**Dry feed pellet extruder: product brief**

**Who it is for**
- Small fish farms and pet-food makers who want to make floating pellets from their own ground, moistened meal.
- A floor machine: a single screw cooks the meal by shear and presses it through a die, where it is cut into pellets.

**Output**
- 200 kg/h of meal at 0.55 kg/l. The rate can be set while running. Damp meal tends to bridge.
- Recipes need 120 to 160 °C, and up to 80 bar ahead of the die.
- Small pellets, cut 3 to 5 mm long, with the length set while running.

**Use**
- Filled by hand. It takes a whole 20 kg bag at once.
- No higher than 1450 mm, so that a bag can be lifted to it.
- At start-up the first dough must run out freely.
- One person changes the die within 20 minutes.
- Runs 8 hours a day in a dusty, damp shed. The main bearings last 8,000 hours at full pressure.

**Fit**
- Stands on a 2 m by 2 m floor space when ready to run.
- No heavier than 700 kg, for the customers' lifting gear.
- 380 V three-phase supply, at most 30 kW, often at the end of a weak rural line.

**Safety**
- No moving part within reach while running, to ISO 13857.
- Opening the way to the knives stops them.

**Business**
- 200 machines a year.
- Factory cost of at most €8,000, for a list price near €14,000.
- Processes and suppliers are open.

---

**What 200 kg/h asks of the drive and the screw**

Heating 0.0556 kg/s of dough from 20 to 160 °C, at about 2.3 kJ/kg K, takes 0.0556 × 2.3 × 140 = 17.9 kW. A 15 kW motor would stop near 137 °C, so I take 18.5 kW at 1470 rpm. That leaves only 0.6 kW for belt loss and the barrel's own heat loss, so the heater may have to stay on.

The screw is 70 mm in a 72 mm bore and turns at 583 rpm. Its last channel holds 28.0 cm³ a turn. Half of that is dragged forward: 28.0 × 583 / 2 = 8.2 l/min, or about 590 kg/h at 1.2 kg/l. That leaves room for back-flow under pressure. A 50 mm screw of the same shape would drag about 210 kg/h, which leaves almost none.

Load cases:
- Thrust on the screw: 80 bar × 3848 mm² = 31 kN.
- Pull on the barrel joints, if pressure reaches the 90 mm liner seat: 51 kN.
- Screw torque: 18.5 kW at 583 rpm = 303 N m.

**Layout inside two metres**

| Choice | Alternative | Why it loses | Taken |
|---|---|---|---|
| Main drive | Motor in line with the screw | About 2.4 m long, and 1470 rpm without a gearbox | Motor beside the screw, belts 125 to 315 mm |
| Feeding | Open hopper over the barrel | Meal bridges, and nothing sets the rate | Auger with its own motor |
| Cutter access | Cutter that only slides back | Some 300 mm more travel makes the frame 2.1 m long | Short slide on a swinging bracket |
| Knives | Fixed on the motor shaft | The hot barrel grows 0.7 mm into them | Sprung hub |
| Base | Iron casting, 15 mm walls | About 205 kg against 75, which takes the machine past 700 kg; also a large pattern | Folded 5 mm plate |

Four XPB belts share the 18.5 kW. The motor stands on a slide that moves 35 mm in, to take the belts, and 40 mm out, to tension them. A star-delta starter cuts the starting current to a third; whether a weak line bears that must be worked out from the buyer's line data. Under the mesh of the belt guard a bolted plate closes a gap of 100 mm, which would let an arm in to the belts. It comes off to reach the guard's own bolts.

**Getting damp meal to the screw**

The hopper stands on the pedestal. Its false floors slope at 50° to an auger, and an agitator is there to break bridges. Its paddles end 85 mm above the floors' lower edge; whether damp meal bridges below them is to be tested. The flight is 61 mm across on a 25 mm shaft, with a 50 mm lead. At 100 rpm and two thirds full it moves 250 kg/h, and a speed knob turns it down. The meal falls free into the barrel's funnel, so stopping the auger stops the supply. A guard of 2 mm sheet, bolted to the funnel, closes this drop, because the flight ends only 35 mm inside the open spout. Its 12 mm slots show the flow and lie 188 mm from the auger, where ISO 13857 asks 100.

**Cooking under 80 bar**

The channel shrinks from 90.2 to 28.0 cm³ a turn, a compression of 3.2. Two shear rings force the dough through narrow gaps. Six grooves along the liner keep it from turning with the screw. Two opposed M10 screws hold the cooking liner: 303 N m / (2 × 43 mm) = 3.5 kN each. A 1.5 kW band preheats this zone.

The barrel is 124 mm over a 90 mm bore, which gives a hoop stress of 26 MPa at 80 bar, and about 77 at the edges of its M10 holes, where ordinary cast steel yields above 200. Its two lengths meet at tapered lips, drawn together by a split clamp. Two M12 bolts at 50 N m pull about 21 kN each. With flanks of 15.5° and a friction of 0.3, the clamp draws π × 21 / tan 32° = roughly 100 kN, against 51.

The die is a 22 mm plate with twelve 3 mm holes. It hangs on two pins while its six screws are out.

**Taking the thrust without mixing oil and meal**

A roller thrust bearing rated 186 kN takes the 31 kN, and 1.3 kN more from a wave spring. Its life is (186/32.3)^(10/3) million turns, about 9,800 hours at 583 rpm. When the screw runs empty, the spring's load remains, so that the rollers don't skid.

Between the meal's seal and the oil's lies an open room with an 18 mm drain hole. A leak past either seal drops out and shows. The whole bearing unit is built on the bench and bolted into the pedestal.

**Cutting while the barrel grows**

About 600 mm of steel warmed by 100 K grows 600 × 12×10⁻⁶ × 100 = 0.7 mm. The four knives therefore sit on a hub that slides 6 mm, pressed to the die by a 35 N spring. At 200 kg/h the dough leaves at 0.55 m/s, so 2700 rpm cuts 3 mm and 1600 rpm cuts 5 mm. A handwheel winds the cutter 40 mm back, and then the bracket swings up to 183° clear. The first dough runs out this way, and the die is free to change. A sleeve on the motor's plate reaches into the hood and covers the knife shaft. Without it, 35 mm of the shaft would turn bare, and 75 mm with the cutter wound back.

**How the pieces are made at 200 a year**

This volume pays for patterns, but not for press tools.

| Pieces | Material | Process, and what it asks |
|---|---|---|
| Base, pedestal, stand, bracket, slide | S235, 4 to 10 mm | Laser, fold, MIG; slots for adjustment |
| Hopper, funnel, guards, hood | DC01, mostly 2 to 3 mm | Laser, fold, TIG, with the guard's mesh punched; folds that the punch can reach |
| Bearing housing | Cast iron | Two sand castings, turned and shrunk together; each fits a 300 mm lathe |
| Barrels | Cast steel | Sand-cast round a core, turned; bore ground straight through |
| Clamp halves | Cast steel | Investment-cast with the tapered groove |
| Screw segments, shear rings, die | 42CrMo4 | Turned, hardened, ground; keyways run through |
| Spindle bar, core shaft | 42CrMo4 | Bright bar, key seats milled, ground |
| Auger, agitator | Stainless 304 | Welded flight and paddles |
| Knives | Spring steel, 0.5 mm | Laser, one bend, ground bevel |

The cost aim decides the barrel blanks. The feed barrel turned from 200 mm bar would start at 71 kg and end near 16. Motors, bearings, seals, pulleys, belts, chains, latches, guide rods and electrics are bought as standard.

**Order of assembly**

1. Weld and paint the frame.
2. Build the bearing unit on the bench; bolt it into the pedestal, then fit the rear collar.
3. Fit the core shaft, segments, rings and nose cone; slide on the barrels; fit clamp, die head, die and heater.
4. Mount motor, pulleys and belts.
5. Fit the hopper with its auger and agitator, the guard round its spout, then the chains and their cover.
6. Hang the cutter, centre the knives, fit hood and guards, then wire and test.

**Check against the brief**

| Target | Verdict |
|---|---|
| 200 kg/h | To be tested; the feeder gives 250 by calculation |
| 120 to 160 °C | To be tested, once the heat balance with belt and barrel losses is worked out |
| 80 bar | To be tested; the sums above hold |
| Pellets 3 to 5 mm | To be tested; the motor reaches 3000 rpm |
| 20 kg bag | Met: about 43 l, or 24 kg |
| Height 1450 mm | Met: 1311 mm |
| First dough runs free | Met: the cutter swings aside |
| Die change in 20 minutes | To be tested |
| Bearings 8,000 h | Thrust bearing 9,800 h by calculation; the radial ones to be calculated from the belts' pull, and tested |
| Dusty, damp shed | Open: the feeder and cutter motors have air slots that let dust and damp in to their brushes; enclosed motors must replace them. The rest is to be tested |
| 2 m × 2 m | Met: 1.81 × 1.53 m, or about 1.75 m wide with the cutter's cable loop |
| 700 kg | Met: about 585 kg |
| 380 V, 30 kW | Met: 22.9 kW |
| No moving part in reach | **Missed**: the belt guard is open toward the motor, and beside it the spindle turns bare for 32 mm between its housing and the guard. Through the 10 mm gap between hood and die head the knives are about 53 mm away, where ISO 13857 asks 80; through the 18 mm drain hole the spindle is 67 mm away, where it asks 120. Through the arrow cut in the hood's front, 18 mm wide at its head, the knife spring is about 93 mm away, where it asks 120 too. The agitator's front bearing ring and shaft end turn bare for 9 mm. Before release a fixed guard must close that side and cover the spindle, the gap must shrink to 8 mm, for which 20 mm is enough, a pipe must lengthen the drain hole by 55 mm, the arrow must be painted instead of cut, and a cap must cover the agitator's front bearing. The model has none of these. Still to be worked out are a plate that goes on before the pulleys, and a shutter in it that follows the motor shaft over its 75 mm of travel; until then the machine runs only behind a fence |
| Knives stop when opened | To be tested; a coded switch on the stand reads a tag on the hood, and cuts and brakes the cutter when the tag moves away |
| €8,000 | Not costed; folded plate, cast blanks and standard drives serve it, but every piece and bought part must be priced before release |

Other trade-offs:
- A full hopper lasts about seven minutes at full rate.
- The grate's 8 mm slots keep fingers from the paddles, but damp lumps must be rubbed through.
- The agitator is welded inside the hopper and can't be taken out.
- The cutter's cable loops on the floor, on the latch side, where whoever opens the cutter can trip over it. Before release it must cross at the hinges instead, clear of the floor, with its slack worked out for the whole 183° swing. The model still has the loop on the floor.
- The feeder and cutter motors have brushes, and their radio emission is untested.
- Large sheet pieces need their edges deburred by hand.

design.py (build123d, millimetres) builds the pieces and their assembly, and ends with product, the parts list, where each made piece names the folder of its shop programs. Its other words: bodies: what moves as one, the first standing still; joins: how the copies of a body hold; joints: a tree, each at 0 in the pose drawn; after: joints that move first; holds_by: the pair that keeps a setting, or hand, or load; loose: taken away before the rest moves; stops: copies that meet at the end of a range; couples: gears, screws, belts and cables; followers: pushed along until they touch; springs: their two ends; cables: drawn only; order: each copy with the way it comes from, and how far; show: about six seconds of the product at work; comes_out: pulls right out; in_place: wound, tied or threaded where it sits; carries: the load of its use; yearly: how many are made in a year; spec: the ratings, loads, sizes and flows of such a product. Part 1 of 4:

FILE: design.py
"""Dry single-screw feed extruder: 70 mm screw, 18.5 kW, with auger feeder and swing-away pellet cutter."""
from itertools import pairwise
from math import asin, atan2, cos, degrees, hypot, pi, radians, sin, tan

from build123d import *


AXIS = 575  # height of the screw; x = 0 is the pedestal's front, the die points to -x
FIT = 0.05  # play of a slip fit, off the shaft
PITCH = {4: 0.7, 5: 0.8, 6: 1, 8: 1.25, 10: 1.5, 12: 1.75, 14: 2, 16: 2, 20: 2.5}
CLEAR = {4: 4.5, 5: 5.5, 6: 6.6, 8: 9, 10: 11, 12: 13.5, 14: 15.5, 16: 17.5}
HEX = {5: (8, 3.5, 4.7), 6: (10, 4, 5.2), 8: (13, 5.3, 6.8), 10: (16, 6.4, 8.4), 12: (18, 7.5, 10.8), 14: (21, 8.8, 12.8), 16: (24, 10, 14.8)}  # across flats, head, nut
WASHER = {6: (6.4, 12, 1.6), 8: (8.4, 16, 1.6), 10: (10.5, 30, 2.5), 12: (13, 24, 2.5), 16: (17, 30, 3)}
LOCK_WASHER = {5: (5.3, 9, 0.6), 6: (6.4, 10, 0.7), 8: (8.4, 13, 0.8)}  # ribbed and dished, under the screws that clamp only sheet; drawn as pressed flat
LOCK_NUT, CLINCH_HOLE = {5: 6.2, 6: 7, 8: 9.2}, 8.7  # heights of nylon-insert nuts; the hole for an M6 clinch nut
KEY = {19: (6, 6, 3.5), 25: (8, 7, 4), 30: (8, 7, 4), 48: (14, 9, 5.5), 55: (16, 10, 6)}  # DIN 6885 by shaft: width, height, depth in the shaft


def corners(a, b, x=0, y=0):
    return [(x + i * a, y + j * b) for i in (-1, 1) for j in (-1, 1)]


def circle_of(r, count, start=0):
    return [(r * cos(radians(start + 360 * k / count)), r * sin(radians(start + 360 * k / count))) for k in range(count)]


# Base and pedestal
DECK, FOOT_H, BASE_T = 200, 100, 5
BASE_FRONT, BASE_REAR, BASE_HALF, WING_FRONT, WING_SIDE = -605, 660, 285, -25, -1120
FOOT_TOP, FOOT_TOE = 92, 58
FEET = [(BASE_FRONT, -BASE_HALF, 0), (WING_FRONT, WING_SIDE, 0), (350, WING_SIDE, 0), (WING_FRONT + BASE_T, BASE_T - BASE_HALF, 180),
        (-300, BASE_HALF, 270), (BASE_REAR, BASE_HALF, 180), (BASE_REAR, -BASE_HALF, 90)]  # x, y, turn
RIB_Y = (-720, -920)  # under the motor
PED_L, PED_HALF, PED_TOP, PED_T, PED_BACK_T, PED_TOP_T = 365, 225, 760, 6, 10, 8
PED_WINDOWS, PED_POST = [(242, 416), (467, 710)], 47
LOW_WINDOW = (280, 98, 315)  # width, height, level
FLANGE_W, FLANGE_H, FLANGE_T = 225, 250, 25
FLANGE_BOLTS = corners(85, 100)
SHELF_W, SHELF_H, SHELF_L, SHELF_T = 60, 26, 195, 4

# Main motor (IEC 180ML: shaft 48 x 110, outer foot holes 279 x 279) and its slide
MOTOR_X, MOTOR_Y, MOTOR_H, MOTOR_C, MOTOR_FEET, MOTOR_SHAFT = 255, -820, 180, 121, 279, 48
SLIDE_W, SLIDE_H, SLIDE_T, SLIDE_LIP = 400, 80, 6, 56
MOTOR_Z, SHOULDER_X = DECK + SLIDE_H + MOTOR_H, MOTOR_X + MOTOR_FEET / 2 + MOTOR_C
MOTOR_BOLTS, SLIDE_BOLTS = corners(MOTOR_FEET / 2, MOTOR_FEET / 2), corners(170, 164)
SLACK_OFF, TAKE_UP = 35, 40  # the slide goes in to take the belts, and out as they stretch
LUG_DX, LUG_W, LUG_H, LUG_D, LUG_Y, TENSION_Z = 107, 85, 68, 48, -1110, 38
EYE_X, EYE_Z, TERMINAL_X = -72, 200, 46
MOTOR_GLANDS, MOTOR_GLAND_Y = [(10, 265), (74, 265)], 110

# Belt drive: 1470 to 583 rpm and 300 N m; four XPB belts, good for about 28 kW, on ISO 4183 SPB pulleys of 125 and 315 datum
BELTS, BELT_PITCH, BELT_EDGE, DATUM_W, DATUM_DEPTH, GROOVE_DEPTH, BELT_H = 4, 19, 12.5, 14, 3.5, 17.5, 13
SMALL_FLANK, BELT_FLANK, BIG_FLANK = 17, 18, 19
PULLEY_X, PULLEY_W = 520, 2 * BELT_EDGE + (BELTS - 1) * BELT_PITCH
GROOVES = [BELT_EDGE + k * BELT_PITCH for k in range(BELTS)]
BIG_D, SMALL_D, MOTOR_KEY, SPINDLE_KEY, PULLEY_MID = 322, 132, 80, 50, PULLEY_X + PULLEY_W / 2
SMALL_BUSH, BIG_BUSH = (70, 32), (108, 51)  # taper bushes 2012 and 3020: large end, length
GUARD_X, GUARD_W, GUARD_T, GUARD_RIM, GUARD_TAB = 518, 136, 2, 48, 50  # the guard is open toward the motor: that side needs a fence
GUARD = [(270, DECK), (270, 795), (-270, 795), (-1116, 592), (-1116, DECK)]  # y, z
GUARD_BOLTS = [(GUARD_X + GUARD_W / 2 + dx, y) for dx in (-44, 44) for y in (GUARD[0][0] - 22, GUARD[-1][0] + 22)]
MESH_T, MESH_LOW, MESH_HOLE, MESH_PITCH, MESH_BORDER = 1.5, 300, (12, 18), (18, 15), 40  # the holes pass 10 mm, 52 from the pulleys
RAIL_W, RAIL_T, RAIL_L = 25, 3, GUARD[0][0] - GUARD[-1][0] - 2 * GUARD_T  # an angle behind the mesh's lower edge
SILL_X, SILL_TOP = GUARD_X + GUARD_W + MESH_T, MESH_LOW + RAIL_W + 1  # a plate closes the gap under the mesh; it comes off to reach the guard's bolts
SILL_SCREWS = [(y, MESH_LOW + 14) for y in (230, -200, -630, -1076)]

# Turned pieces: (outside, inside), each a row of (z, diameter) from the end nearer the die
BORE, SPIGOT, SPINDLE_D, CORE_D, JOURNAL, NOSE_D = 110, 110 - FIT, 55, 30, 70, 65  # BORE takes bearings 6014 and 22212
ORING_Z, ORING_ROOT, ORING_W = 4, 105, 4.15  # for an O-ring 105 x 3
HOUSING_X, HOUSING_D, BARREL_D, LINER_D, LINER_BORE = -55, 140, 124, 90, 72
SHRINK_D, LEAK_ROOM, THRUST_D, TAIL_D = BORE + 0.09, 112, 105, 150  # one housing, shrunk together from two castings for the lathe's length
HOUSING = ([(0, 200), (30, 200), (30, HOUSING_D), (235, HOUSING_D), (235, SHRINK_D), (290, SHRINK_D)],
           [(0, LEAK_ROOM), (26, LEAK_ROOM), (29, BORE), (71, BORE), (71, THRUST_D + 2), (109, THRUST_D + 2), (109, THRUST_D), (117, THRUST_D), (117, 80), (290, 80)])
REAR_X = HOUSING_X + HOUSING[0][3][0]
REAR_HOUSING = ([(0, HOUSING_D), (80, HOUSING_D), (80, 165), (170, 165), (170, TAIL_D - 0.15), (290, TAIL_D - 0.15)],
                [(0, BORE), (57, BORE), (57, 96), (242, 96), (242, BORE), (290, BORE)])
FRONT_CAP_X, FRONT_SEAL_X, FRONT_BEARING_X, THRUST_X, REAR_BEARING_X, REAR_CAP_X = HOUSING_X - 5, -26, -5, 35, 425, 456  # the rear bearing floats 3 each way
PRELOAD, SHIM = (97, 109, 4), (90, BORE - 0.2, 2)  # bore, outside, height: a wave spring, drawn as fitted, keeps the thrust bearing loaded when the screw runs empty
CIRCLIP_T, CIRCLIP_W, CIRCLIP_D, CIRCLIP_GROOVE = 2.5, 3.4, 112.6, 2.65  # snap ring BR 110; it backs shim and spring, which push the front bearing's sliding outer ring
CIRCLIP_X = FRONT_BEARING_X - PRELOAD[2] - SHIM[2] - CIRCLIP_T
FRONT_CAP = ([(0, 120 - FIT), (5, 120 - FIT), (5, LEAK_ROOM - FIT), (13, LEAK_ROOM - FIT)], [(0, NOSE_D + 1), (5, NOSE_D + 1), (5, 85), (13, 85)])
LEAK_Z, LEAK_D = 17, 18  # open air lies between the meal's seal and the oil's; what passes either drops out of this hole
REAR_CAP = ([(0, SPIGOT), (14, SPIGOT), (14, TAIL_D - 1), (30, TAIL_D - 1)], [(0, 96), (18, 96), (18, SPINDLE_D + 2), (22, SPINDLE_D + 2), (22, 72), (30, 72)])
COLLAR_W, COLLAR_HOLE, COLLAR_BOLTS = 182, 14, corners(68, 68)  # carries the housing's tail and is bolted last, where the welded pedestal has it
HOUSING_BOLTS, CAP_BOLTS = circle_of(85, 4, 20), circle_of(65, 4, 45)
BARREL_BOLTS, HEAD_BOLTS, DIE_BOLTS = circle_of(85, 4, 45), circle_of(78, 4, 45), circle_of(49, 6)
FILLER_Z, FILLER_TURN, DRAIN_Z, FILLER_THREAD, DRAIN_THREAD = 115, 55, 95, 24, 18  # all threads into the oil take sealant
GLASS_Z, GLASS_TURN, GLASS_THREAD, PLUG_Z = 155, 100, 12, 85  # 0.6 l of oil reach the sight glass; a plug drains the front bearings
HEAD_X, SPINDLE_PIN_Z = -85, 185  # spindle built up of head and plain bar for the lathe's length
JOURNAL_K6, SOCKET = JOURNAL + 0.02, SPINDLE_D - FIT - 0.07  # ground: tight in bearings 6014 and 81214, and shrunk on the spindle
SPINDLE_HEAD = ([(0, NOSE_D), (76, NOSE_D), (79, JOURNAL_K6), (100, JOURNAL_K6), (100, 80), (103, 80), (103, 98), (120, 98), (120, JOURNAL_K6), (135, JOURNAL_K6),
                 (138, 69), (225, 69)], [(0, CORE_D), (122, CORE_D), (122, SOCKET), (225, SOCKET)])
SPINDLE_X, SPINDLE_L, SPINDLE_LEAD = 55, 540, 2  # h9 all along, for the adapter sleeve and the taper bush
SLEEVE_D, REAR_BEARING_W = 60, 28  # adapter sleeve H312, taper 1:12

# Screw: left-hand flights, so that running tightens the nose cone's right-hand thread
SCREW_D, SEGMENT_L, RING_L, CREST, FLANK = 70, 108, 16, 7, 15
FEED, PRESS, METER = (54, 48), (36, 52), (27, 54)
FEED_X = [HEAD_X - SEGMENT_L, HEAD_X - 2 * SEGMENT_L]
RING_X = [FEED_X[1] - RING_L, FEED_X[1] - 2 * RING_L - SEGMENT_L]
PRESS_X, METER_X = RING_X[0] - SEGMENT_L, RING_X[1] - SEGMENT_L
CORE_X, CORE_L, CORE_KEY, CORE_TAP = METER_X + 3, 579, 90, 34
CORE_KEYS = [FEED_X[0], *(x + RING_L / 2 for x in RING_X), HEAD_X + 69]  # the last drives the core, with 81 MPa on its flank
CORE_PIN_D, CORE_PIN_Z, CORE_PIN_PLAY = 10, 12, 0.5  # good for 84 kN; it takes only the nose cone's 19, and is driven out ahead of the seals to draw the screw
SHEAR_RING = ([(0, 67), (7, 67), (RING_L, 52)], [(0, CORE_D), (RING_L, CORE_D)])
CONE_L, CONE_FLATS = 46, 46  # tightened to 60 N m
NOSE_CONE = ([(0, 10), (32, 54), (CONE_L, 54), (CONE_L, 13), (CONE_L + 5, 13), (CONE_L + 6.5, 16), (CONE_L + 30, 16)], [(0, 0), (CONE_L + 30, 0)])

# Barrel, die and funnel
CLAMP_X, COOK_X, DIE_HEAD_X, DIE_T = -345, -565, -630, 22
LIP_D, LIP_RIM, LIP_ROOT = 160, 10, 15  # tapered lips that the clamp draws together
FEED_BARREL = ([(0, LIP_D), (LIP_RIM, LIP_D), (LIP_ROOT, BARREL_D), (268, BARREL_D), (268, 200), (290, 200)], [(0, LINER_D), (285, LINER_D), (285, 120), (290, 120)])
COOK_BARREL = ([(0, 190), (22, 190), (22, BARREL_D), (220 - LIP_ROOT, BARREL_D), (220 - LIP_RIM, LIP_D), (220, LIP_D)], [(0, LINER_D), (220, LINER_D)])
DIE_HEAD = ([(0, BARREL_D), (43, BARREL_D), (43, 190), (65, 190)], [(0, 64), (22, 44), (60, LINER_BORE), (60, LINER_D), (65, LINER_D)])
DIE = ([(0, BARREL_D), (DIE_T - 3, BARREL_D), (DIE_T - 3, 114), (DIE_T, 114)], [(0, 0), (DIE_T, 0)])  # with a rebate to prise it off
DIE_PINS, DIE_PIN_D, DIE_PIN_L, DIE_PIN_DEPTH, DIE_PIN_HOLE = circle_of(49, 2, 30), 8, 40, 22, 8.3  # the die hangs on them while its screws are out
DIE_X, DIE_HOLE, DIE_HOLES = DIE_HEAD_X - DIE_T, 3, circle_of(28, 12)  # 200 kg/h leave at 0.55 m/s under about 40 bar
FEED_LINER_X, COOK_LINER_X = CLAMP_X + 10, COOK_X - 5  # the cooking liner centres both of its joints
FEED_LINER_L, COOK_LINER_L = FRONT_CAP_X - FEED_LINER_X - 0.3, FEED_LINER_X - COOK_LINER_X  # short, so that the barrels seal face to face
LINER_GROOVE, LINER_TURNS, LINER_PIT = (77, 8), (30, 90, 150), 41
LOCATOR_X, COOK_LOCATORS = (-250, -455), (180, 0)  # two opposed screws under the heater take the cooking liner's torque
INLET_X, INLET_L, INLET_W, INLET_R = -206, 88, 56, 10
CLAMP_D, CLAMP_W, CLAMP_BORE, CLAMP_GAP, EAR_Y, EAR_END, EAR_H, EAR_W = 194, 50, 132, 3, 110, 124, 26, 38  # its bolts take 50 N m
CLAMP_FLAT = 95.5  # a flat for the gate
HEATER_X, HEATER_L, HEATER_BAR, HEATER_SCREWS, HEATER_TURN = -515, 117, 70, (20, 97), 8
HEATER_CAP, CAP_TURN = 78, -65  # terminal caps
FUNNEL_T, FUNNEL_HALF, FUNNEL_TOP, FUNNEL_KNEE, FUNNEL_THROAT, FUNNEL_SCREW = 2, 90, 243, 193, 51, 32
SEAT = BARREL_D / 2 * cos(radians(45))  # the funnel's tabs lie on the barrel at 45 degrees
FUNNEL_FOLD = (SEAT - 10, SEAT + 10)
FUNNEL_GRID_Z, FUNNEL_GRID_T = 200, 5  # keeps hands 165 from the screw
SPOUT_LOW, SPOUT_TOP, SPOUT_T, SPOUT_SCREWS = 212, 375, 2, [(-60, 225), (60, 225)]  # a guard on the funnel closes the drop from the auger's spout
SPOUT_SLOT, SPOUT_SLOTS = (12, 90), [(28 * k, 305) for k in range(-2, 3)]  # ISO 13857 asks 100 behind such slots; the auger lies 188 behind

# Feeder
HOPPER_TOP, HOPPER_KNEE, HOPPER_T, HOPPER_SIDE_T, HOPPER_STRIP, HOPPER_LIP = 1295, 1000, 3, 2, 25, 38
HOPPER_BOLTS = corners(PED_L / 2 - 25, 150, PED_L / 2)
FLOOR_SLOPE, FLOOR_FOOT = 50, (34, 922.5)  # false floors, steep enough for damp meal
KNOBS, GRATE_T = [(24, -180), (PED_L - 24, 180)], 4
GRATE_SLOT, GRATE_PITCH, GRATE_COUNT = (8, 92), (12, 102), (23, 4)  # ISO 13857 asks 20 behind such slots; the paddles stay 23 or more below
AUGER_Z, AGITATOR_Z, TUBE_D, TUBE_WALL, SPOUT_X, TROUGH = 900, 1138, 70, 3, -140, 18
SHAFT_D, SHAFT_END, AUGER_X, AGITATOR_X = 25, 484, -110, -36
FLIGHT_W, FLIGHT_T, FLIGHT_LEAD, FLIGHT_TURNS, FLIGHT_X = 18, 3, 50, 9, -105
PADDLE_R, PADDLE_T, PADDLE_X = 130, 8, (60, 142, 223, 305)
UNIT_BOLTS, UNIT_LIFT = 99, 8  # flange bearings UCFL205; the agitator's are lifted in slots to take up 16 mm of chain
AUGER_UNIT, AUGER_RING = 50, 62  # the auger is overhung from two rows of balls, and leaves the spout clear
DC_D, DC_H, DC_FOOT, DC_SHAFT_L, BRUSH_X, BRUSH_Y, DC_GLAND_X = 128, 70, 6, 40, 45, 68, 80
DC_BOLTS = corners(60, 72)
FEEDER_X, FEEDER_Y, FEEDER_Z, FEEDER_L, FEEDER_SHAFT = 266, -330, PED_TOP + DC_H, 272, 19
CHAIN_PITCH, SPROCKET_HUB, AUGER_HUB, AGITATOR_HUB = 12.7, 25, 20, 40  # 08B chains: auger 100 rpm, agitator 40 rpm
CHAIN_X = [434 + dx for dx in (0, AUGER_HUB)]  # only a short hub lies between them, so that both pull close to the bearings
CHAINS = [((FEEDER_Y, FEEDER_Z), 15, (0, AUGER_Z), 15), ((0, AUGER_Z), 17, (0, AGITATOR_Z), 42)]  # driver's place and teeth, then the driven's
FEEDER_KEY, AGITATOR_KEY = [(length, x + 4 - length / 2) for length, x in zip((SPROCKET_HUB, AGITATOR_HUB), CHAIN_X)]  # length, x
AUGER_KEY = (AUGER_HUB + SPROCKET_HUB, CHAIN_X[0] - 4 + (AUGER_HUB + SPROCKET_HUB) / 2)  # one key under both of its sprockets
COVER_X, COVER_W, COVER_T = 372, 116, 2
RUN = Plane((0, 0, AUGER_Z), x_dir=(0, -FEEDER_Y, AUGER_Z - FEEDER_Z), z_dir=(1, 0, 0))  # the auger's chain runs along its -x
CASE_START, CASE_END, CASE_HALF, CASE_X, CASE_BACK, CHAIN_PLATE_T = -80, -390, 46, 403, 447, 3  # a case shuts that chain in from the cover to the motor
COVER = [tuple(RUN.from_local_coords((CASE_START, -CASE_HALF)))[1:], (110, 876), (110, 1248), (-70, 1248), (-282, 957)]  # y, z
COVER_BOLTS = [(-40, 1270), (85, 1270), (130, 925)]

# Cutter
TABLE, CUTTER_HALF, CUTTER_T, JOINT_X = 395, 150, 4, -595
STAND_TOP, STAND_FOOT, STAND_FACE_T = 70, 255, 6
BRACKET_TIP, BRACKET_KNEE, BRACKET_LOW, BRACKET_NOSE = -1095, -690, 205, 50
BRACKET_WINDOW = [(-912, 327), (-670, 248), (-670, 351)]
HINGE_Y, HINGE_Z, HINGE_D, HINGE_HALF, HINGE_PIN = -CUTTER_HALF - 13, (250, 348), 22, 41, (14, 22)
CARRIAGE_X, CARRIAGE_L, CARRIAGE_W, PLATE_T, STROKE, OVERRUN = -920, 204, 250, 8, 40, 2
ROD_Y, ROD_D, ROD_L, ROD_Z, SUPPORT_X = 100, 16, 300, TABLE + 27, (-1066, -782)
SUPPORTS = [(x, y) for x in SUPPORT_X for y in (-ROD_Y, ROD_Y)]
SUPPORT_SCREWS = [(x, y + dy) for x, y in SUPPORTS for dy in (-19, 19)]  # shaft support SK16
BLOCKS, CARRIAGE_Z = corners(76, ROD_Y), ROD_Z + 19
BLOCK_SCREWS = [p for x, y in BLOCKS for p in corners(17, 18, x, y)]  # bushing block SC16UU
STUDS, LOCK, NUT_SCREWS = corners(88, 62), (18, -62), [(-9, 0), (9, 0)]  # studs and slots centre the knives on the die
LOCK_L, LOCK_SPACER = 90, ([(0, 20), (CARRIAGE_Z - TABLE - 0.1, 20)], [(0, 13), (CARRIAGE_Z - TABLE - 0.1, 13)])  # the lock squeezes the table against a spacer
MOTOR_PLATE_Z, MOTOR_PLATE_W, CUTTER_L, CUTTER_SHAFT = AXIS - DC_H - PLATE_T, 170, 240, 14
LEAD_Z, LEAD_D, LEAD_X, LEAD_L, LEAD_THREAD, LEAD_BOLTS = 363, 12, -1146, 255, 100, 48  # flange bearing KFL001
LEAD_SEAT_D, LEAD_SEAT = LEAD_D - FIT - 0.01, 55  # ground for bearing and handwheel, with room for the zinc
LEAD_FLAT, WHEEL_SCREW_Z = (10, 1), 20  # length and depth of the flat under the handwheel's set screw
LEAD_NUT, LEAD_NUT_TAP = (32, 25, CARRIAGE_Z - LEAD_Z + 14), 14
# Four knives cut 3 mm at 2700 rpm and 5 mm at 1600. Their hub slides, and a spring holds them on the die with 35 N as the barrel grows 0.7 with heat
KNIVES, KNIFE_T, KNIFE_R, KNIFE_FOLD, KNIFE_LIP, KNIFE_LEAN, KNIFE_BEVEL, KNIFE_SCREWS = 4, 0.5, (0.5, 18, 34), -9, 10, 25, 20, [(5, -14.5), (13, -14.5)]
KNIFE_TIP = Vector(KNIFE_FOLD, 0) + Vector(KNIFE_LIP, 0).rotate(Axis.Z, KNIFE_LEAN)
KNIFE_X, HUB_L, HUB_BORE, HUB_PIN_Z, HUB_PIN_D, HUB_FLOAT = DIE_X - FIT - KNIFE_TIP.Y, 44, 16, 14, 6, (-4, 2)
KNIFE_HUB = ([(0, 28), (HUB_L - 16, 28), (HUB_L - 16, 48), (HUB_L, 48)], [(0, HUB_BORE), (32, HUB_BORE), (32, 15.5), (34, 15.5), (34, 0), (HUB_L, 0)])
SPRING_D, SPRING_WIRE, SPRING_COILS, SPRING_FREE, SPRING_L = 21, 1.6, 4, 44, 26
SPRING_SEAT, HUB_SCREW_Z = 70, 16
KNIFE_SHAFT = ([(0, 28), (SPRING_SEAT, 28), (SPRING_SEAT, HUB_BORE - FIT), (122, HUB_BORE - FIT)], [(0, CUTTER_SHAFT), (38, CUTTER_SHAFT), (38, 13.5), (40, 13.5), (40, 0), (122, 0)])

SLOT_W, SLOT_L, SLOT_Z = HUB_PIN_D + 0.2, HUB_PIN_D + HUB_FLOAT[1] - HUB_FLOAT[0], SPRING_SEAT + SPRING_L + HUB_PIN_Z + sum(HUB_FLOAT) / 2
HOOD_X, HOOD_W, HOOD_T, HOOD_TONGUE = -763, 139, 2, 100
HOOD = [(CUTTER_HALF, TABLE), (CUTTER_HALF, 660), (90, 715), (-90, 715), (-CUTTER_HALF, 660), (-CUTTER_HALF, TABLE)]  # y, z
HOOD_MID, VENT_D, VENT_H = HOOD_X + HOOD_W / 2, 90, 50
HOOD_SLOTS, SCREEN_T, SCREEN_H = (46, BARREL_D + 20), 6, AXIS - TABLE - 2  # two screens on the bracket close the hood's slots against a hand
KNIFE_SLEEVE, KNIFE_SLEEVE_L, SLEEVE_PLATE_T = (38, 34), 78, 3  # rides with the cutter's motor and covers the knife shaft over the whole stroke
SLEEVE_SCREWS = [(y, -DC_H - PLATE_T / 2) for y in (-45, 45)]
SCREEN_LAND, SCREEN_BEVEL, SCREEN_PLAY = 2, 15, 0.5  # their bevelled tops lead the hood on
OUTLET_SLOT, OUTLET_PITCH, OUTLET_COUNT = 20, 25, 10  # ISO 13857 asks 120 behind such slots; the knives pass 141 above
SWITCH_AT, SWITCH_SCREWS = (JOINT_X - 10, 110, TABLE), [(38, -10), (38, 10)]  # a coded switch on the stand reads a tag on the hood
SWITCH_NOTCH = (13, 36)  # depth and width: the table swings shut clear of the switch's nose
TAG_D, TAG_T, TAG_AT = 30, 10, (SWITCH_AT[1], TABLE + 17)
LATCH_Z, LATCH_PIVOT, LATCH_REACH, SIDE_LATCH = 373, 11, 55, (JOINT_X - 22, 300)
LATCH_SCREWS = [(-7, -13), (7, -13)]

LATCHES = [Plane((HOOD_MID, -CUTTER_HALF, LATCH_Z), x_dir=(1, 0, 0), z_dir=(0, -1, 0)), Plane((HOOD_MID, CUTTER_HALF, LATCH_Z), x_dir=(-1, 0, 0), z_dir=(0, 1, 0)),
           Plane((SIDE_LATCH[0], CUTTER_HALF, SIDE_LATCH[1]), x_dir=(0, 0, 1), z_dir=(0, 1, 0))]  # two hold the hood, one the bracket
BOX_X, BOX_Z = 225, 586  # starter box on the pedestal's far side
BOX_SCREWS, GLAND_Z = corners(115, 145, BOX_X, BOX_Z), -145
GLANDS = [(-84, 45, 24), (-48, 45, 24), (0, 45, 40), (48, 45, 33), (92, 45, 33), (80, 100, 24), (-40, 100, 24)]  # x, y, across: M16, M32 and M25
EARTH = (BOX_X - 40, 221)  # the frame's own earth; it and the bolts of the motor slide sit on bare metal
BOX_TOP, CONTROL_Y, CONTROL_SCREWS = 125, 65, [(-87, 0), (87, 0)]  # the speed control stands on the starter box
CONTROL_AT, CONTROL_GLANDS = (BOX_X, PED_HALF + CONTROL_Y, BOX_Z + BOX_TOP), [(95, 25, 60), (95, -25, 60), (-95, 25, 60), (-95, -25, 60)]
CLIP_D, CLIP_SCREW = 8, (0, -11)  # clips hold the cutter's cable on both sides of its loop, and the feeder's away from the chain
CLIPS = [Plane((-260, BASE_HALF, 150), x_dir=(-1, 0, 0), z_dir=(0, 1, 0)), Plane((-850, CUTTER_HALF, 372), x_dir=(-1, 0, 0), z_dir=(0, 1, 0)),
         Plane((310, 120, PED_TOP), x_dir=(0, -1, 0), z_dir=(0, 0, 1))]
CABLE_X = 450  # the cables to the main motor lie between pedestal and guard

UP, DOWN = (Align.CENTER, Align.CENTER, Align.MIN), (Align.CENTER, Align.CENTER, Align.MAX)
CUT = Mode.SUBTRACT
XZ = Plane.XZ  # its normal is -y


# Features, each added to the piece that is being built
def prism(plane, points, start, end, r=0, mode=Mode.ADD):
    """A polygon with corners of radius r, extruded from start to end along the plane's normal."""
    with BuildSketch(plane.offset(start)) as outline:
        Polygon(*points, align=None)
        if r:
            fillet(outline.vertices(), r)
    extrude(outline.sketch, end - start, dir=plane.z_dir, mode=mode)


def block(plane, w, h, start, end, at=((0, 0),), r=0, mode=Mode.ADD):
    """Rectangles w x h about the points, extruded from start to end; r = half the short side makes slots."""
    with BuildSketch(plane.offset(start)) as outline, Locations(*at):
        if 2 * r == min(w, h):
            SlotOverall(max(w, h), min(w, h), rotation=90 * (h > w))
        elif r:
            RectangleRounded(w, h, r)
        else:
            Rectangle(w, h)
    extrude(outline.sketch, end - start, dir=plane.z_dir, mode=mode)


def rounds(plane, d, start, end, at=((0, 0),), mode=Mode.ADD):
    with Locations(plane.offset(min(start, end))), Locations(*at):
        Cylinder(d / 2, abs(end - start), align=UP, mode=mode)


def holes(plane, d, start, end, at=((0, 0),)):
    rounds(plane, d, start, end, at, CUT)


def tapped(plane, m, start, end, at=((0, 0),)):
    """Blind threads from start to end, drilled three pitches deeper."""
    holes(plane, m, start, end, at)
    holes(plane, round(m - PITCH[m], 1), end, end + 3 * PITCH[m] * (1 if end > start else -1), at)


def fold(plane, points, t, spans, bend=1):
    """Sheet, t thick to the left of a line of points and bent at radius bend x t. spans: from and to along the normal, for all points or for each."""
    spans = spans if isinstance(spans, list) else [spans] * len(points)
    at, normal = [plane.from_local_coords(p) for p in points], plane.z_dir
    ways = [(b - a).normalized() for a, b in pairwise(at)]
    turns = [0, *(round(degrees(atan2(a.cross(b).dot(normal), a.dot(b))), 9) for a, b in pairwise(ways)), 0]
    radii = [(bend + 1) * t if turn > 0 else -bend * t for turn in turns]
    backs = [r * tan(radians(turn / 2)) for r, turn in zip(radii, turns)]
    for k, way in enumerate(ways):
        left = normal.cross(way)
        near = [at[k] + way * backs[k] + normal * w for w in spans[k]]
        far = [at[k + 1] - way * backs[k + 1] + normal * w for w in reversed(spans[k + 1])]
        extrude(Face(Wire.make_polygon(near + far)), t, dir=left)
        if turn := turns[k + 1]:
            end = Face(Wire.make_polygon(far + [p + left * t for p in reversed(far)]))
            revolve(end, Axis(far[0] + left * radii[k + 1], normal * turn), abs(turn))


def chamfered(row, inside=False, size=1):
    """A turned row of (z, diameter) with its square outer corners broken by 45 degrees."""
    face = 999 if inside else 0
    row, out = [(row[0][0], face), *row, (row[-1][0], face)], []
    for (z0, d0), (z, d), (z1, d1) in zip(row, row[1:], row[2:]):
        turn = ((z - z0) * (d1 - d) - (d - d0) * (z1 - z)) * (1 if inside else -1)
        if turn > 0 and d and (z0 == z and d == d1 or d0 == d and z == z1):
            c = min(size, abs(d1 - d0) / 8)
            out += [(z, d + 2 * c * (1 if d0 > d else -1)), (z + c, d)] if z0 == z else [(z - c, d), (z, d + 2 * c * (1 if d1 > d else -1))]
        else:
            out.append((z, d))
    return out


def spun(points, plane=XZ, mode=Mode.ADD):
    """A closed row of (place along the axis, diameter), revolved about the plane's y axis."""
    with BuildSketch(plane) as section:
        Polygon(*[(d / 2, z) for z, d in points], align=None)
    revolve(section.sketch, Axis(plane.origin, plane.y_dir), mode=mode)


def turned(outside, inside):
    spun(chamfered(outside) + [(z, d) for z, d in reversed(chamfered(inside, True))])


def groove(z, width, root):
    spun([(z, root), (z + width, root), (z + width, root + 10), (z, root + 10)], mode=CUT)


def key_top(d):
    return d / 2 + KEY[d][1] - KEY[d][2]


def keyway_top(d):
    return key_top(d) + 0.3


def keyway(d, start, end):
    block(Plane.XY, keyway_top(d), KEY[d][0], start, end, [(keyway_top(d) / 2, 0)], mode=CUT)


def key_seats(d, length, places):
    block(Plane.YZ, KEY[d][0], length, d / 2 - KEY[d][2], d, [(0, z) for z in places], KEY[d][0] / 2, CUT)


def arrow(plane, x, y, start, end, size=1):
    """The cut-out that shows which way the work turns; a negative size turns it round."""
    outline = [(-45, -3), (25, -3), (25, -9), (45, -1.5), (45, 1.5), (25, 9), (25, 3), (-45, 3)]
    prism(plane, [(x + size * u, y + abs(size) * v) for u, v in outline], start, end, mode=CUT)


def radial(z, turn):
    """A plane through a turned piece's axis at z, its normal turned from +x."""
    return Plane((0, 0, z), x_dir=(0, 0, 1), z_dir=(cos(radians(turn)), sin(radians(turn)), 0))


# Frame: MIG-welded, then painted
def make_base():
    t, b, low = BASE_T, 2 * BASE_T, FOOT_H
    x0, x1, y1, wx, wy = BASE_FRONT + b, BASE_REAR - b, BASE_HALF - b, WING_FRONT + b, WING_SIDE + b
    with BuildPart() as base:
        prism(Plane.XY, [(x0, t - BASE_HALF), (wx + t, t - BASE_HALF), (wx + t, -BASE_HALF), (wx, -BASE_HALF), (wx, wy), (x1, wy), (x1, y1), (x0, y1)], DECK - t, DECK)
        fold(Plane.YZ, [(BASE_HALF, low), (BASE_HALF, DECK), (y1 - 1, DECK)], t, (x0, x1))
        fold(Plane.YZ, [(wy + 1, DECK), (WING_SIDE, DECK), (WING_SIDE, low)], t, (wx, x1))
        fold(XZ, [(BASE_REAR, low), (BASE_REAR, DECK), (x1 - 1, DECK)], t, (-y1, -wy))
        fold(XZ, [(x0 + 1, DECK), (BASE_FRONT, DECK), (BASE_FRONT, low)], t, (-y1, BASE_HALF - t))
        fold(XZ, [(wx + 1, DECK), (WING_FRONT, DECK), (WING_FRONT, low)], t, (BASE_HALF, -wy))
        # The skirts run on below their bends to close the corners
        ears = [(BASE_FRONT + t, BASE_HALF - t / 2), (x1 + t, BASE_HALF - t / 2), (WING_FRONT + t, WING_SIDE + t / 2), (x1 + t, WING_SIDE + t / 2)]
        block(Plane.XY, b, t, low, DECK - b, ears)
        ears = [(BASE_FRONT + t / 2, y1), (BASE_REAR - t / 2, y1), (WING_FRONT + t / 2, wy), (BASE_REAR - t / 2, wy)]
        block(Plane.XY, t, b - 1, low, DECK - b, ears)
        slots = [(MOTOR_X + x, MOTOR_Y + y + (SLACK_OFF - TAKE_UP) / 2) for x, y in SLIDE_BOLTS]
        block(Plane.XY, CLEAR[12], SLACK_OFF + TAKE_UP + CLEAR[12], DECK - t, DECK, slots, CLEAR[12] / 2, CUT)
        holes(Plane.XY, CLEAR[8], DECK - t, DECK, GUARD_BOLTS)
        holes(CLIPS[0], 4, -t, 0, [CLIP_SCREW])
    return base.part


def make_long_skirt():
    """The skirt beside the barrel; it runs on under the deck as a stiffener."""
    x0, x1, under = BASE_FRONT, BASE_REAR - BASE_T, DECK - BASE_T
    with BuildPart() as skirt:
        prism(XZ, [(x0, FOOT_H), (x1, FOOT_H), (x1, under - 6), (x1 - 6, under), (WING_FRONT + 3 * BASE_T, under), (WING_FRONT + 3 * BASE_T, DECK),
                   (x0 + 6, DECK), (x0, DECK - 6)], -BASE_T, 0)
    return skirt.part


def make_rib():
    x0, x1, under = WING_FRONT + BASE_T, BASE_REAR - BASE_T, DECK - BASE_T
    with BuildPart() as rib:
        prism(XZ, [(x0, FOOT_H + 15), (x1, FOOT_H + 15), (x1, under - 8), (x1 - 8, under), (x0 + 8, under), (x0, under - 8)], -BASE_T / 2, BASE_T / 2)
    return rib.part


def make_foot():
    full, top = (0, FOOT_H), (FOOT_H - 4, FOOT_H)
    with BuildPart() as foot:
        fold(Plane.XY, [(0, FOOT_TOP), (0, FOOT_TOE), (0, 0), (FOOT_TOE, 0), (FOOT_TOP, 0)], BASE_T, [top, full, full, full, top])
    return foot.part


def make_pedestal():
    end = PED_L - PED_BACK_T
    with BuildPart() as pedestal:
        fold(Plane.XY, [(end, PED_HALF), (0, PED_HALF), (0, -PED_HALF), (end, -PED_HALF)], PED_T, (DECK, PED_TOP - PED_TOP_T))
        for low, high in PED_WINDOWS:
            block(XZ, PED_L - 2 * PED_POST, high - low, -PED_HALF, PED_HALF, [(PED_L / 2, (low + high) / 2)], 6, CUT)
        block(Plane.YZ, *LOW_WINDOW[:2], 0, PED_T, [(0, LOW_WINDOW[2])], 16, CUT)
        holes(Plane.YZ, 192, 0, PED_T, [(0, AXIS)])  # passes the whole bearing unit
        holes(Plane.YZ, CLEAR[16], 0, PED_T, [(y, AXIS + z) for y, z in FLANGE_BOLTS])
        holes(XZ, 6, -PED_HALF, PED_T - PED_HALF, [*BOX_SCREWS, EARTH])
    return pedestal.part


def make_pedestal_back():
    with BuildPart() as back:
        block(Plane.YZ, 2 * PED_HALF, PED_TOP - PED_TOP_T - DECK, -PED_BACK_T, 0, [(0, (PED_TOP - PED_TOP_T + DECK) / 2)])
        block(Plane.YZ, *LOW_WINDOW[:2], -PED_BACK_T, 0, [(0, LOW_WINDOW[2])], 16, CUT)
        holes(Plane.YZ, TAIL_D + 8, -PED_BACK_T, 0, [(0, AXIS)])
        holes(Plane.YZ, 10, -PED_BACK_T, 0, [(y, AXIS + z) for y, z in COLLAR_BOLTS])
    return back.part


def make_pedestal_top():
    with BuildPart() as top:
        block(Plane.XY, PED_L, 2 * PED_HALF, -PED_TOP_T, 0, [(PED_L / 2, 0)])
        fillet(top.edges().filter_by(Axis.Z).group_by(Axis.X)[0], 2 * PED_T)
        holes(Plane.XY, 8, -PED_TOP_T, 0, HOPPER_BOLTS)
        holes(CLIPS[2].offset(-PED_TOP), 4, -PED_TOP_T, 0, [CLIP_SCREW])
    return top.part


def make_shelf_arm():
    w = SHELF_W / 2
    with BuildPart() as arm:
        fold(XZ, [(w, -SHELF_H), (w, 0), (-w, 0), (-w, -SHELF_H)], SHELF_T, (0, SHELF_L))
        block(Plane.XY, CLEAR[6], 18, -SHELF_T, 0, [(0, FEEDER_Y + PED_HALF + y) for _, y in DC_BOLTS[:2]], CLEAR[6] / 2, CUT)  # to tension the chain
    return arm.part


def make_lug():
    w = LUG_W / 2
    with BuildPart() as lug:
        fold(Plane.XY, [(-w, LUG_D), (-w, 0), (w, 0), (w, LUG_D)], SLIDE_T, (0, LUG_H))
        holes(XZ, CLEAR[16], -SLIDE_T, 0, [(0, TENSION_Z)])
    return lug.part


def make_stand():
    w, top, foot = CUTTER_HALF, (0, STAND_TOP), (0, STAND_FOOT)
    with BuildPart() as stand:
        fold(Plane.YZ, [(w, DECK), (w, TABLE), (-w, TABLE), (-w, DECK)], CUTTER_T, [foot, top, top, foot])
        holes(Plane.XY, 4, TABLE - CUTTER_T, TABLE, [(SWITCH_AT[0] - JOINT_X + x, SWITCH_AT[1] + y) for x, y in SWITCH_SCREWS])
    return stand.part


def make_cross_plate():
    """Closes the stand's front and the bracket's back, which meet when the cutter is shut."""
    w, top = CUTTER_HALF - CUTTER_T, TABLE - CUTTER_T
    with BuildPart() as plate:
        prism(Plane.YZ, [(-w, BRACKET_LOW), (w, BRACKET_LOW), (w, top - 6), (w - 6, top), (6 - w, top), (-w, top - 6)], 0, STAND_FACE_T)
    return plate.part


# Main drive
def make_motor_slide():
    w = SLIDE_W / 2
    with BuildPart() as slide:
        fold(Plane.YZ, [(w - SLIDE_LIP, 0), (w, 0), (w, SLIDE_H), (-w, SLIDE_H), (-w, 0), (SLIDE_LIP - w, 0)], SLIDE_T, (-w, w))
        block(XZ, 50, 46, -w, w, [(0, 23)], mode=CUT)
        holes(XZ, CLEAR[16], w - SLIDE_T, w, [(-LUG_DX, TENSION_Z), (LUG_DX, TENSION_Z)])
        holes(Plane.XY, CLEAR[12], SLIDE_H - SLIDE_T, SLIDE_H, MOTOR_BOLTS)
        holes(Plane.XY, CLEAR[12], 0, SLIDE_T, SLIDE_BOLTS)
    return slide.part


def vee(z, d, flank, depth=GROOVE_DEPTH):
    """The section of a belt groove, or of the belt in it."""
    top, root = (DATUM_W / 2 + (DATUM_DEPTH - down) * tan(radians(flank)) for down in (0, depth))
    return [(z - top, d), (z - root, d - 2 * depth), (z + root, d - 2 * depth), (z + top, d)]


def make_guard_band():
    with BuildPart() as band:
        fold(Plane.YZ, [(GUARD[0][0] - GUARD_TAB, DECK), *GUARD, (GUARD[-1][0] + GUARD_TAB, DECK)], GUARD_T, (0, GUARD_W))
        holes(Plane.XY, CLEAR[8], DECK, DECK + GUARD_T, [(x - GUARD_X, y) for x, y in GUARD_BOLTS])
        slope = Vector(0, *GUARD[2]) - Vector(0, *GUARD[3])
        arrow(Plane((GUARD_W / 2, *GUARD[2]), x_dir=slope, z_dir=Vector(1, 0, 0).cross(slope)), -270, 0, -GUARD_T, 0)
    return band.part


def make_guard_rim():
    far, near = GUARD[0][0], GUARD[-1][0]
    with BuildPart() as rim:
        with BuildSketch(Plane.YZ) as frame:
            Polygon(*GUARD, align=None)
            fillet(frame.vertices().filter_by_position(Axis.Y, DECK + 1, AXIS * 2), 2 * GUARD_T)
            add(offset(Polygon(*GUARD, align=None, mode=Mode.PRIVATE), -GUARD_RIM, mode=Mode.PRIVATE), mode=CUT)
            with Locations(((far + near) / 2, DECK)):
                Rectangle(far - near - 2 * GUARD_RIM, 3 * GUARD_RIM, mode=CUT)
        extrude(amount=-GUARD_T)
    return rim.part


def mesh_rows():
    """Each row of holes in the mesh: its level, and the places along it."""
    (far, _), (_, top), (knee, _), (near, low), _ = GUARD
    rows = []
    for k in range((top - MESH_LOW - 2 * MESH_BORDER) // MESH_PITCH[1] + 1):
        z = MESH_LOW + MESH_BORDER + k * MESH_PITCH[1]
        end = max(near + MESH_BORDER, near + (z + MESH_BORDER - low) * (knee - near) / (top - low))
        rows.append((z, range(far - MESH_BORDER - k % 2 * MESH_PITCH[0] // 2, round(end), -MESH_PITCH[0])))
    return rows


MESH = [(GUARD[0][0], MESH_LOW), *GUARD[1:4], (GUARD[-1][0], MESH_LOW)]
DIAMOND = [(MESH_HOLE[0] / 2, 0), (0, MESH_HOLE[1] / 2), (-MESH_HOLE[0] / 2, 0), (0, -MESH_HOLE[1] / 2)]


def make_guard_mesh():
    windows = [Wire.make_polygon([(y + u, z + v) for u, v in DIAMOND]) for z, row in mesh_rows() for y in row]
    windows += [Wire.make_circle(CLEAR[6] / 2, Plane((y, z, 0), z_dir=(0, 0, 1))) for y, z in SILL_SCREWS]
    return Solid.extrude(Face(Wire.make_polygon(MESH), windows), (0, 0, MESH_T))


def make_guard_rail():
    with BuildPart() as rail:
        prism(Plane.XY, [(0, 0), (RAIL_W, 0), (RAIL_W, RAIL_T), (RAIL_T, RAIL_T), (RAIL_T, RAIL_W), (0, RAIL_W)], 0, RAIL_L)
        holes(Plane.YZ, CLINCH_HOLE, 0, RAIL_T, [(z - MESH_LOW, y - GUARD[-1][0] - GUARD_T) for y, z in SILL_SCREWS])
    return rail.part


def make_guard_sill():
    far, near, low = GUARD[0][0], GUARD[-1][0], DECK + 1
    with BuildPart() as sill:
        block(Plane.YZ, far - near, SILL_TOP - low, 0, GUARD_T, [((far + near) / 2, (SILL_TOP + low) / 2)], 4)
        holes(Plane.YZ, CLEAR[6], 0, GUARD_T, SILL_SCREWS)
    return sill.part


# Bearing unit
def make_square_flange():
    with BuildPart() as flange:
        block(Plane.XY, FLANGE_H, FLANGE_W, 0, FLANGE_T, r=6)
        holes(Plane.XY, HOUSING_D + 1, 0, FLANGE_T)
        holes(Plane.XY, CLEAR[16], 0, FLANGE_T, [(z, y) for y, z in FLANGE_BOLTS])
        holes(Plane.XY, 14, 0, FLANGE_T, BARREL_BOLTS)
        holes(Plane.XY, CLEAR[10], 0, FLANGE_T, HOUSING_BOLTS)
    return flange.part


def make_front_housing():
    flange = HOUSING[0][1][0]
    with BuildPart() as housing:
        turned(*HOUSING)
        holes(Plane.XY.offset(CIRCLIP_X - HOUSING_X), CIRCLIP_D, 0, CIRCLIP_GROOVE)
        holes(Plane.XY, CLEAR[14], 0, flange, BARREL_BOLTS)
        holes(Plane.XY, 10, 0, flange, HOUSING_BOLTS)
        holes(radial(LEAK_Z, 180), LEAK_D, 0, BORE)
        holes(radial(PLUG_Z, 180), 12, 0, BORE)
        holes(radial(GLASS_Z, GLASS_TURN), 20, 0, BORE)
    return housing.part


def make_rear_housing():
    end = REAR_HOUSING[0][-1][0]
    with BuildPart() as housing:
        turned(*REAR_HOUSING)
        tapped(Plane.XY, 8, end, end - 18, CAP_BOLTS)
        holes(radial(FILLER_Z, FILLER_TURN), 16, 0, BORE)
        holes(radial(DRAIN_Z, 180), 12, 0, BORE)
    return housing.part


def make_front_cap():
    with BuildPart() as cap:
        turned(*FRONT_CAP)
    return cap.part

def make_rear_cap():
    with BuildPart() as cap:
        turned(*REAR_CAP)
        groove(ORING_Z, ORING_W, ORING_ROOT)
        holes(Plane.XY, CLEAR[8], 0, REAR_CAP[0][-1][0], CAP_BOLTS)
    return cap.part


def make_rear_collar(bore=TAIL_D):
    with BuildPart() as collar:
        block(Plane.XY, COLLAR_W, COLLAR_W, 0, PED_BACK_T, r=20)
        holes(Plane.XY, bore, 0, PED_BACK_T)
        holes(Plane.XY, COLLAR_HOLE, 0, PED_BACK_T, COLLAR_BOLTS)
    return collar.part


def make_spindle_head():
    with BuildPart() as head:
        turned(*SPINDLE_HEAD)
        keyway(CORE_D, 0, SPINDLE_HEAD[1][1][0])
        holes(radial(CORE_PIN_Z, 90), CORE_PIN_D, -JOURNAL, JOURNAL)
        holes(radial(SPINDLE_PIN_Z, 90), 16, -JOURNAL, JOURNAL)
    return head.part


def make_spindle():
    with BuildPart() as spindle:
        rounds(Plane.XY, SPINDLE_D - FIT, 0, SPINDLE_L)
        chamfer(spindle.edges().filter_by(GeomType.CIRCLE), SPINDLE_LEAD)
        holes(radial(HEAD_X + SPINDLE_PIN_Z - SPINDLE_X, 90), 16, -SPINDLE_D, SPINDLE_D)
        key_seats(SPINDLE_D, SPINDLE_KEY, [PULLEY_MID - SPINDLE_X])
    return spindle.part


# Screw
def make_core_shaft():
    with BuildPart() as core:
        rounds(Plane.XY, CORE_D - FIT, 0, CORE_L)
        chamfer(core.edges().filter_by(GeomType.CIRCLE), 1)
        key_seats(CORE_D, CORE_KEY, [x - CORE_X for x in CORE_KEYS])
        holes(radial(HEAD_X + CORE_PIN_Z - CORE_PIN_PLAY / 2 - CORE_X, 90), CORE_PIN_D + CORE_PIN_PLAY, -CORE_D, CORE_D)
        tapped(Plane.XY, 16, 0, CORE_TAP)
    return core.part

def channel(lead, root):
    """Half the channel's width at the crest and at the root."""
    return (lead - CREST) / 2, (lead - CREST) / 2 - (SCREW_D - root) / 2 * tan(radians(FLANK))


def segment(lead, root):
    top, bottom = channel(lead, root)
    top += tan(radians(FLANK))
    section = Face(Wire.make_polygon([(root / 2, 0, -bottom), (SCREW_D / 2 + 1, 0, -top), (SCREW_D / 2 + 1, 0, top), (root / 2, 0, bottom)]))
    one_turn = Solid.sweep(section, Edge.make_helix(lead, lead, root / 2, lefthand=True), is_frenet=True)
    with BuildPart() as screw:
        Cylinder(SCREW_D / 2, SEGMENT_L, rotation=(0, 0, 45), align=UP)
        for k in range(-1, SEGMENT_L // lead + 1):
            add(one_turn.moved(Pos(0, 0, k * lead)), mode=CUT)
        holes(Plane.XY, CORE_D, 0, SEGMENT_L)
        keyway(CORE_D, 0, SEGMENT_L)
    return screw.part


def make_feed_screw():
    return segment(*FEED)


def make_pressure_screw():
    return segment(*PRESS)


def make_metering_screw():
    return segment(*METER)


def make_shear_ring():
    with BuildPart() as ring:
        turned(*SHEAR_RING)
        keyway(CORE_D, 0, RING_L)
    return ring.part


def make_nose_cone():
    with BuildPart() as cone:
        turned(*NOSE_CONE)
        block(Plane.XY, SCREW_D, 10, 0, CONE_L - 3, [(0, side * (CONE_FLATS / 2 + 5)) for side in (-1, 1)], mode=CUT)
    return cone.part


# Barrel
def inlet(z):
    block(Plane.YZ, INLET_W, INLET_L, 0, BARREL_D, [(0, z)], INLET_R, CUT)


def make_feed_barrel():
    with BuildPart() as barrel:
        turned(*FEED_BARREL)
        inlet(INLET_X - CLAMP_X)
        holes(Plane.XY, CLEAR[14], LIP_ROOT, HOUSING_X - CLAMP_X, BARREL_BOLTS)
        holes(radial(LOCATOR_X[0] - CLAMP_X, 180), 10, 0, BARREL_D)
        for turn in (-45, 45):
            tapped(radial(INLET_X - CLAMP_X, turn), 5, BARREL_D / 2, BARREL_D / 2 - 10, [(-FUNNEL_SCREW, 0), (FUNNEL_SCREW, 0)])
    return barrel.part


def make_cooking_barrel():
    with BuildPart() as barrel:
        turned(*COOK_BARREL)
        holes(Plane.XY, CLEAR[12], 0, COOK_BARREL[0][1][0], HEAD_BOLTS)
        for turn in COOK_LOCATORS:
            holes(radial(LOCATOR_X[1] - COOK_X, turn), 10, 0, BARREL_D)
    return barrel.part


def liner_rows(length):
    return [(0, LINER_D - FIT), (length, LINER_D - FIT)], [(0, LINER_BORE), (length, LINER_BORE)]


def liner(length, locator, pits=(180,)):
    """Six lengthwise grooves keep the meal from turning with the screw; a screw in each pit keeps the liner from turning."""
    turned(*liner_rows(length))
    for turn in LINER_TURNS:
        block(Plane.XY.rotated((0, 0, turn)), *LINER_GROOVE, 0, length, mode=CUT)
    for turn in pits:
        holes(radial(locator, turn), 10.5, LINER_PIT, LINER_D)


def make_feed_liner():
    with BuildPart() as sleeve:
        liner(FEED_LINER_L, LOCATOR_X[0] - FEED_LINER_X)
        inlet(INLET_X - FEED_LINER_X)
    return sleeve.part


def make_cooking_liner():
    with BuildPart() as sleeve:
        liner(COOK_LINER_L, LOCATOR_X[1] - COOK_LINER_X, COOK_LOCATORS)
    return sleeve.part


def make_clamp_half():
    taper = (LIP_ROOT - LIP_RIM) / (LIP_D - BARREL_D)
    mouth, floor = LIP_ROOT - (CLAMP_BORE - BARREL_D) * taper, LIP_RIM - 6 * taper
    with BuildPart() as clamp:
        rounds(Plane.XY, CLAMP_D, -CLAMP_W / 2, CLAMP_W / 2)
        fillet(clamp.edges().filter_by(GeomType.CIRCLE), 5)
        block(Plane.YZ, 2 * EAR_END, EAR_W, CLAMP_GAP, CLAMP_GAP + EAR_H, r=5)
        holes(Plane.XY, CLAMP_BORE, -CLAMP_W, CLAMP_W)
        spun([(-mouth, CLAMP_BORE), (-floor, LIP_D + 6), (floor, LIP_D + 6), (mouth, CLAMP_BORE)], mode=CUT)
        fillet(clamp.edges().filter_by(GeomType.CIRCLE).filter_by(lambda e: abs(e.radius - LIP_D / 2 - 3) < FIT), 1.5)
        block(Plane.YZ, 40, CLEAR[12], 0, CLAMP_GAP + EAR_H, [(side * (EAR_Y + 20 - CLEAR[12] / 2), 0) for side in (-1, 1)], CLEAR[12] / 2, CUT)
        split(bisect_by=Plane.YZ.offset(CLAMP_GAP))
        split(bisect_by=Plane.YZ.offset(CLAMP_FLAT), keep=Keep.BOTTOM)
    return clamp.part


def make_die_head():
    with BuildPart() as head:
        turned(*DIE_HEAD)
        holes(Plane.XY, 12, DIE_HEAD[0][1][0], COOK_X - DIE_HEAD_X, HEAD_BOLTS)
        tapped(Plane.XY, 10, 0, 22, DIE_BOLTS)
        holes(Plane.XY, DIE_PIN_D, 0, DIE_PIN_DEPTH, DIE_PINS)
        with Locations(Plane.XY.offset(DIE_PIN_DEPTH)), Locations(*DIE_PINS):  # the drill's point
            Cone(DIE_PIN_D / 2, 0, 0.3 * DIE_PIN_D, align=UP, mode=CUT)
    return head.part


def make_die():
    with BuildPart() as die:
        turned(*DIE)
        holes(Plane.XY, CLEAR[10], 0, DIE_T, DIE_BOLTS)
        holes(Plane.XY, 17.5, 0, 11, DIE_BOLTS)
        holes(Plane.XY, DIE_PIN_HOLE, 0, DIE_T, DIE_PINS)
        with Locations(Plane.XY.offset(DIE_T)), Locations(*DIE_HOLES):
            CounterSinkHole(DIE_HOLE / 2, DIE_HOLE, counter_sink_angle=90)
    return die.part


def make_funnel_side():
    y, wide, narrow = FUNNEL_HALF - FUNNEL_T, (-FUNNEL_HALF, FUNNEL_HALF), (-FUNNEL_THROAT, FUNNEL_THROAT)
    with BuildPart() as side:
        fold(Plane.YZ, [(y, FUNNEL_TOP), (y, FUNNEL_KNEE), FUNNEL_FOLD, (SEAT + 6, SEAT - 6)], FUNNEL_T, [wide, wide, narrow, narrow])
        holes(Plane((0, SEAT, SEAT), x_dir=(1, 0, 0), z_dir=(0, 1, 1)), CLEAR[5], 0, FUNNEL_T, [(-FUNNEL_SCREW, 0), (FUNNEL_SCREW, 0)])
        holes(XZ, CLINCH_HOLE, -FUNNEL_HALF, -y, SPOUT_SCREWS)
    return side.part


def make_funnel_end():
    low, knee = Vector(FUNNEL_THROAT, 0, FUNNEL_FOLD[1] + 3), Vector(FUNNEL_HALF, 0, FUNNEL_KNEE)
    wide, narrow, up = FUNNEL_HALF - FUNNEL_T, FUNNEL_FOLD[0] + 0.8, (knee - low).normalized()
    with BuildPart() as end:
        fold(XZ, [(low.X, low.Z), (knee.X, knee.Z), (knee.X, knee.Z + 4), (knee.X, FUNNEL_TOP)], FUNNEL_T, [(-w, w) for w in (narrow, wide - 0.5, wide, wide)])
        saddle = Plane(low - up * (low.Z / up.Z), x_dir=(0, 1, 0), z_dir=(up.Z, 0, -up.X))
        holes(saddle, BARREL_D / up.Z + 1, -FUNNEL_T, 0)
    return end.part


def make_funnel_grid():
    w = 2 * (FUNNEL_HALF - FUNNEL_T)
    with BuildPart() as grid:
        block(Plane.XY, w - 1, w, 0, FUNNEL_GRID_T)
        block(Plane.XY, 19, w - 12, 0, FUNNEL_GRID_T, [(24 * k, 0) for k in range(-3, 4)], 3, CUT)
    return grid.part


def make_spout_band():
    y = FUNNEL_HALF + SPOUT_T
    with BuildPart() as band:
        fold(Plane.YZ, [(y, SPOUT_LOW), (y, SPOUT_TOP), (-y, SPOUT_TOP), (-y, SPOUT_LOW)], SPOUT_T, (-FUNNEL_HALF, FUNNEL_HALF))
        holes(XZ, CLEAR[6], -y, y, SPOUT_SCREWS)
    return band.part


def spout_wall(low):
    block(Plane.YZ, 2 * (FUNNEL_HALF + SPOUT_T), SPOUT_TOP - low, 0, SPOUT_T, [(0, (SPOUT_TOP + low) / 2)], 2 * SPOUT_T)
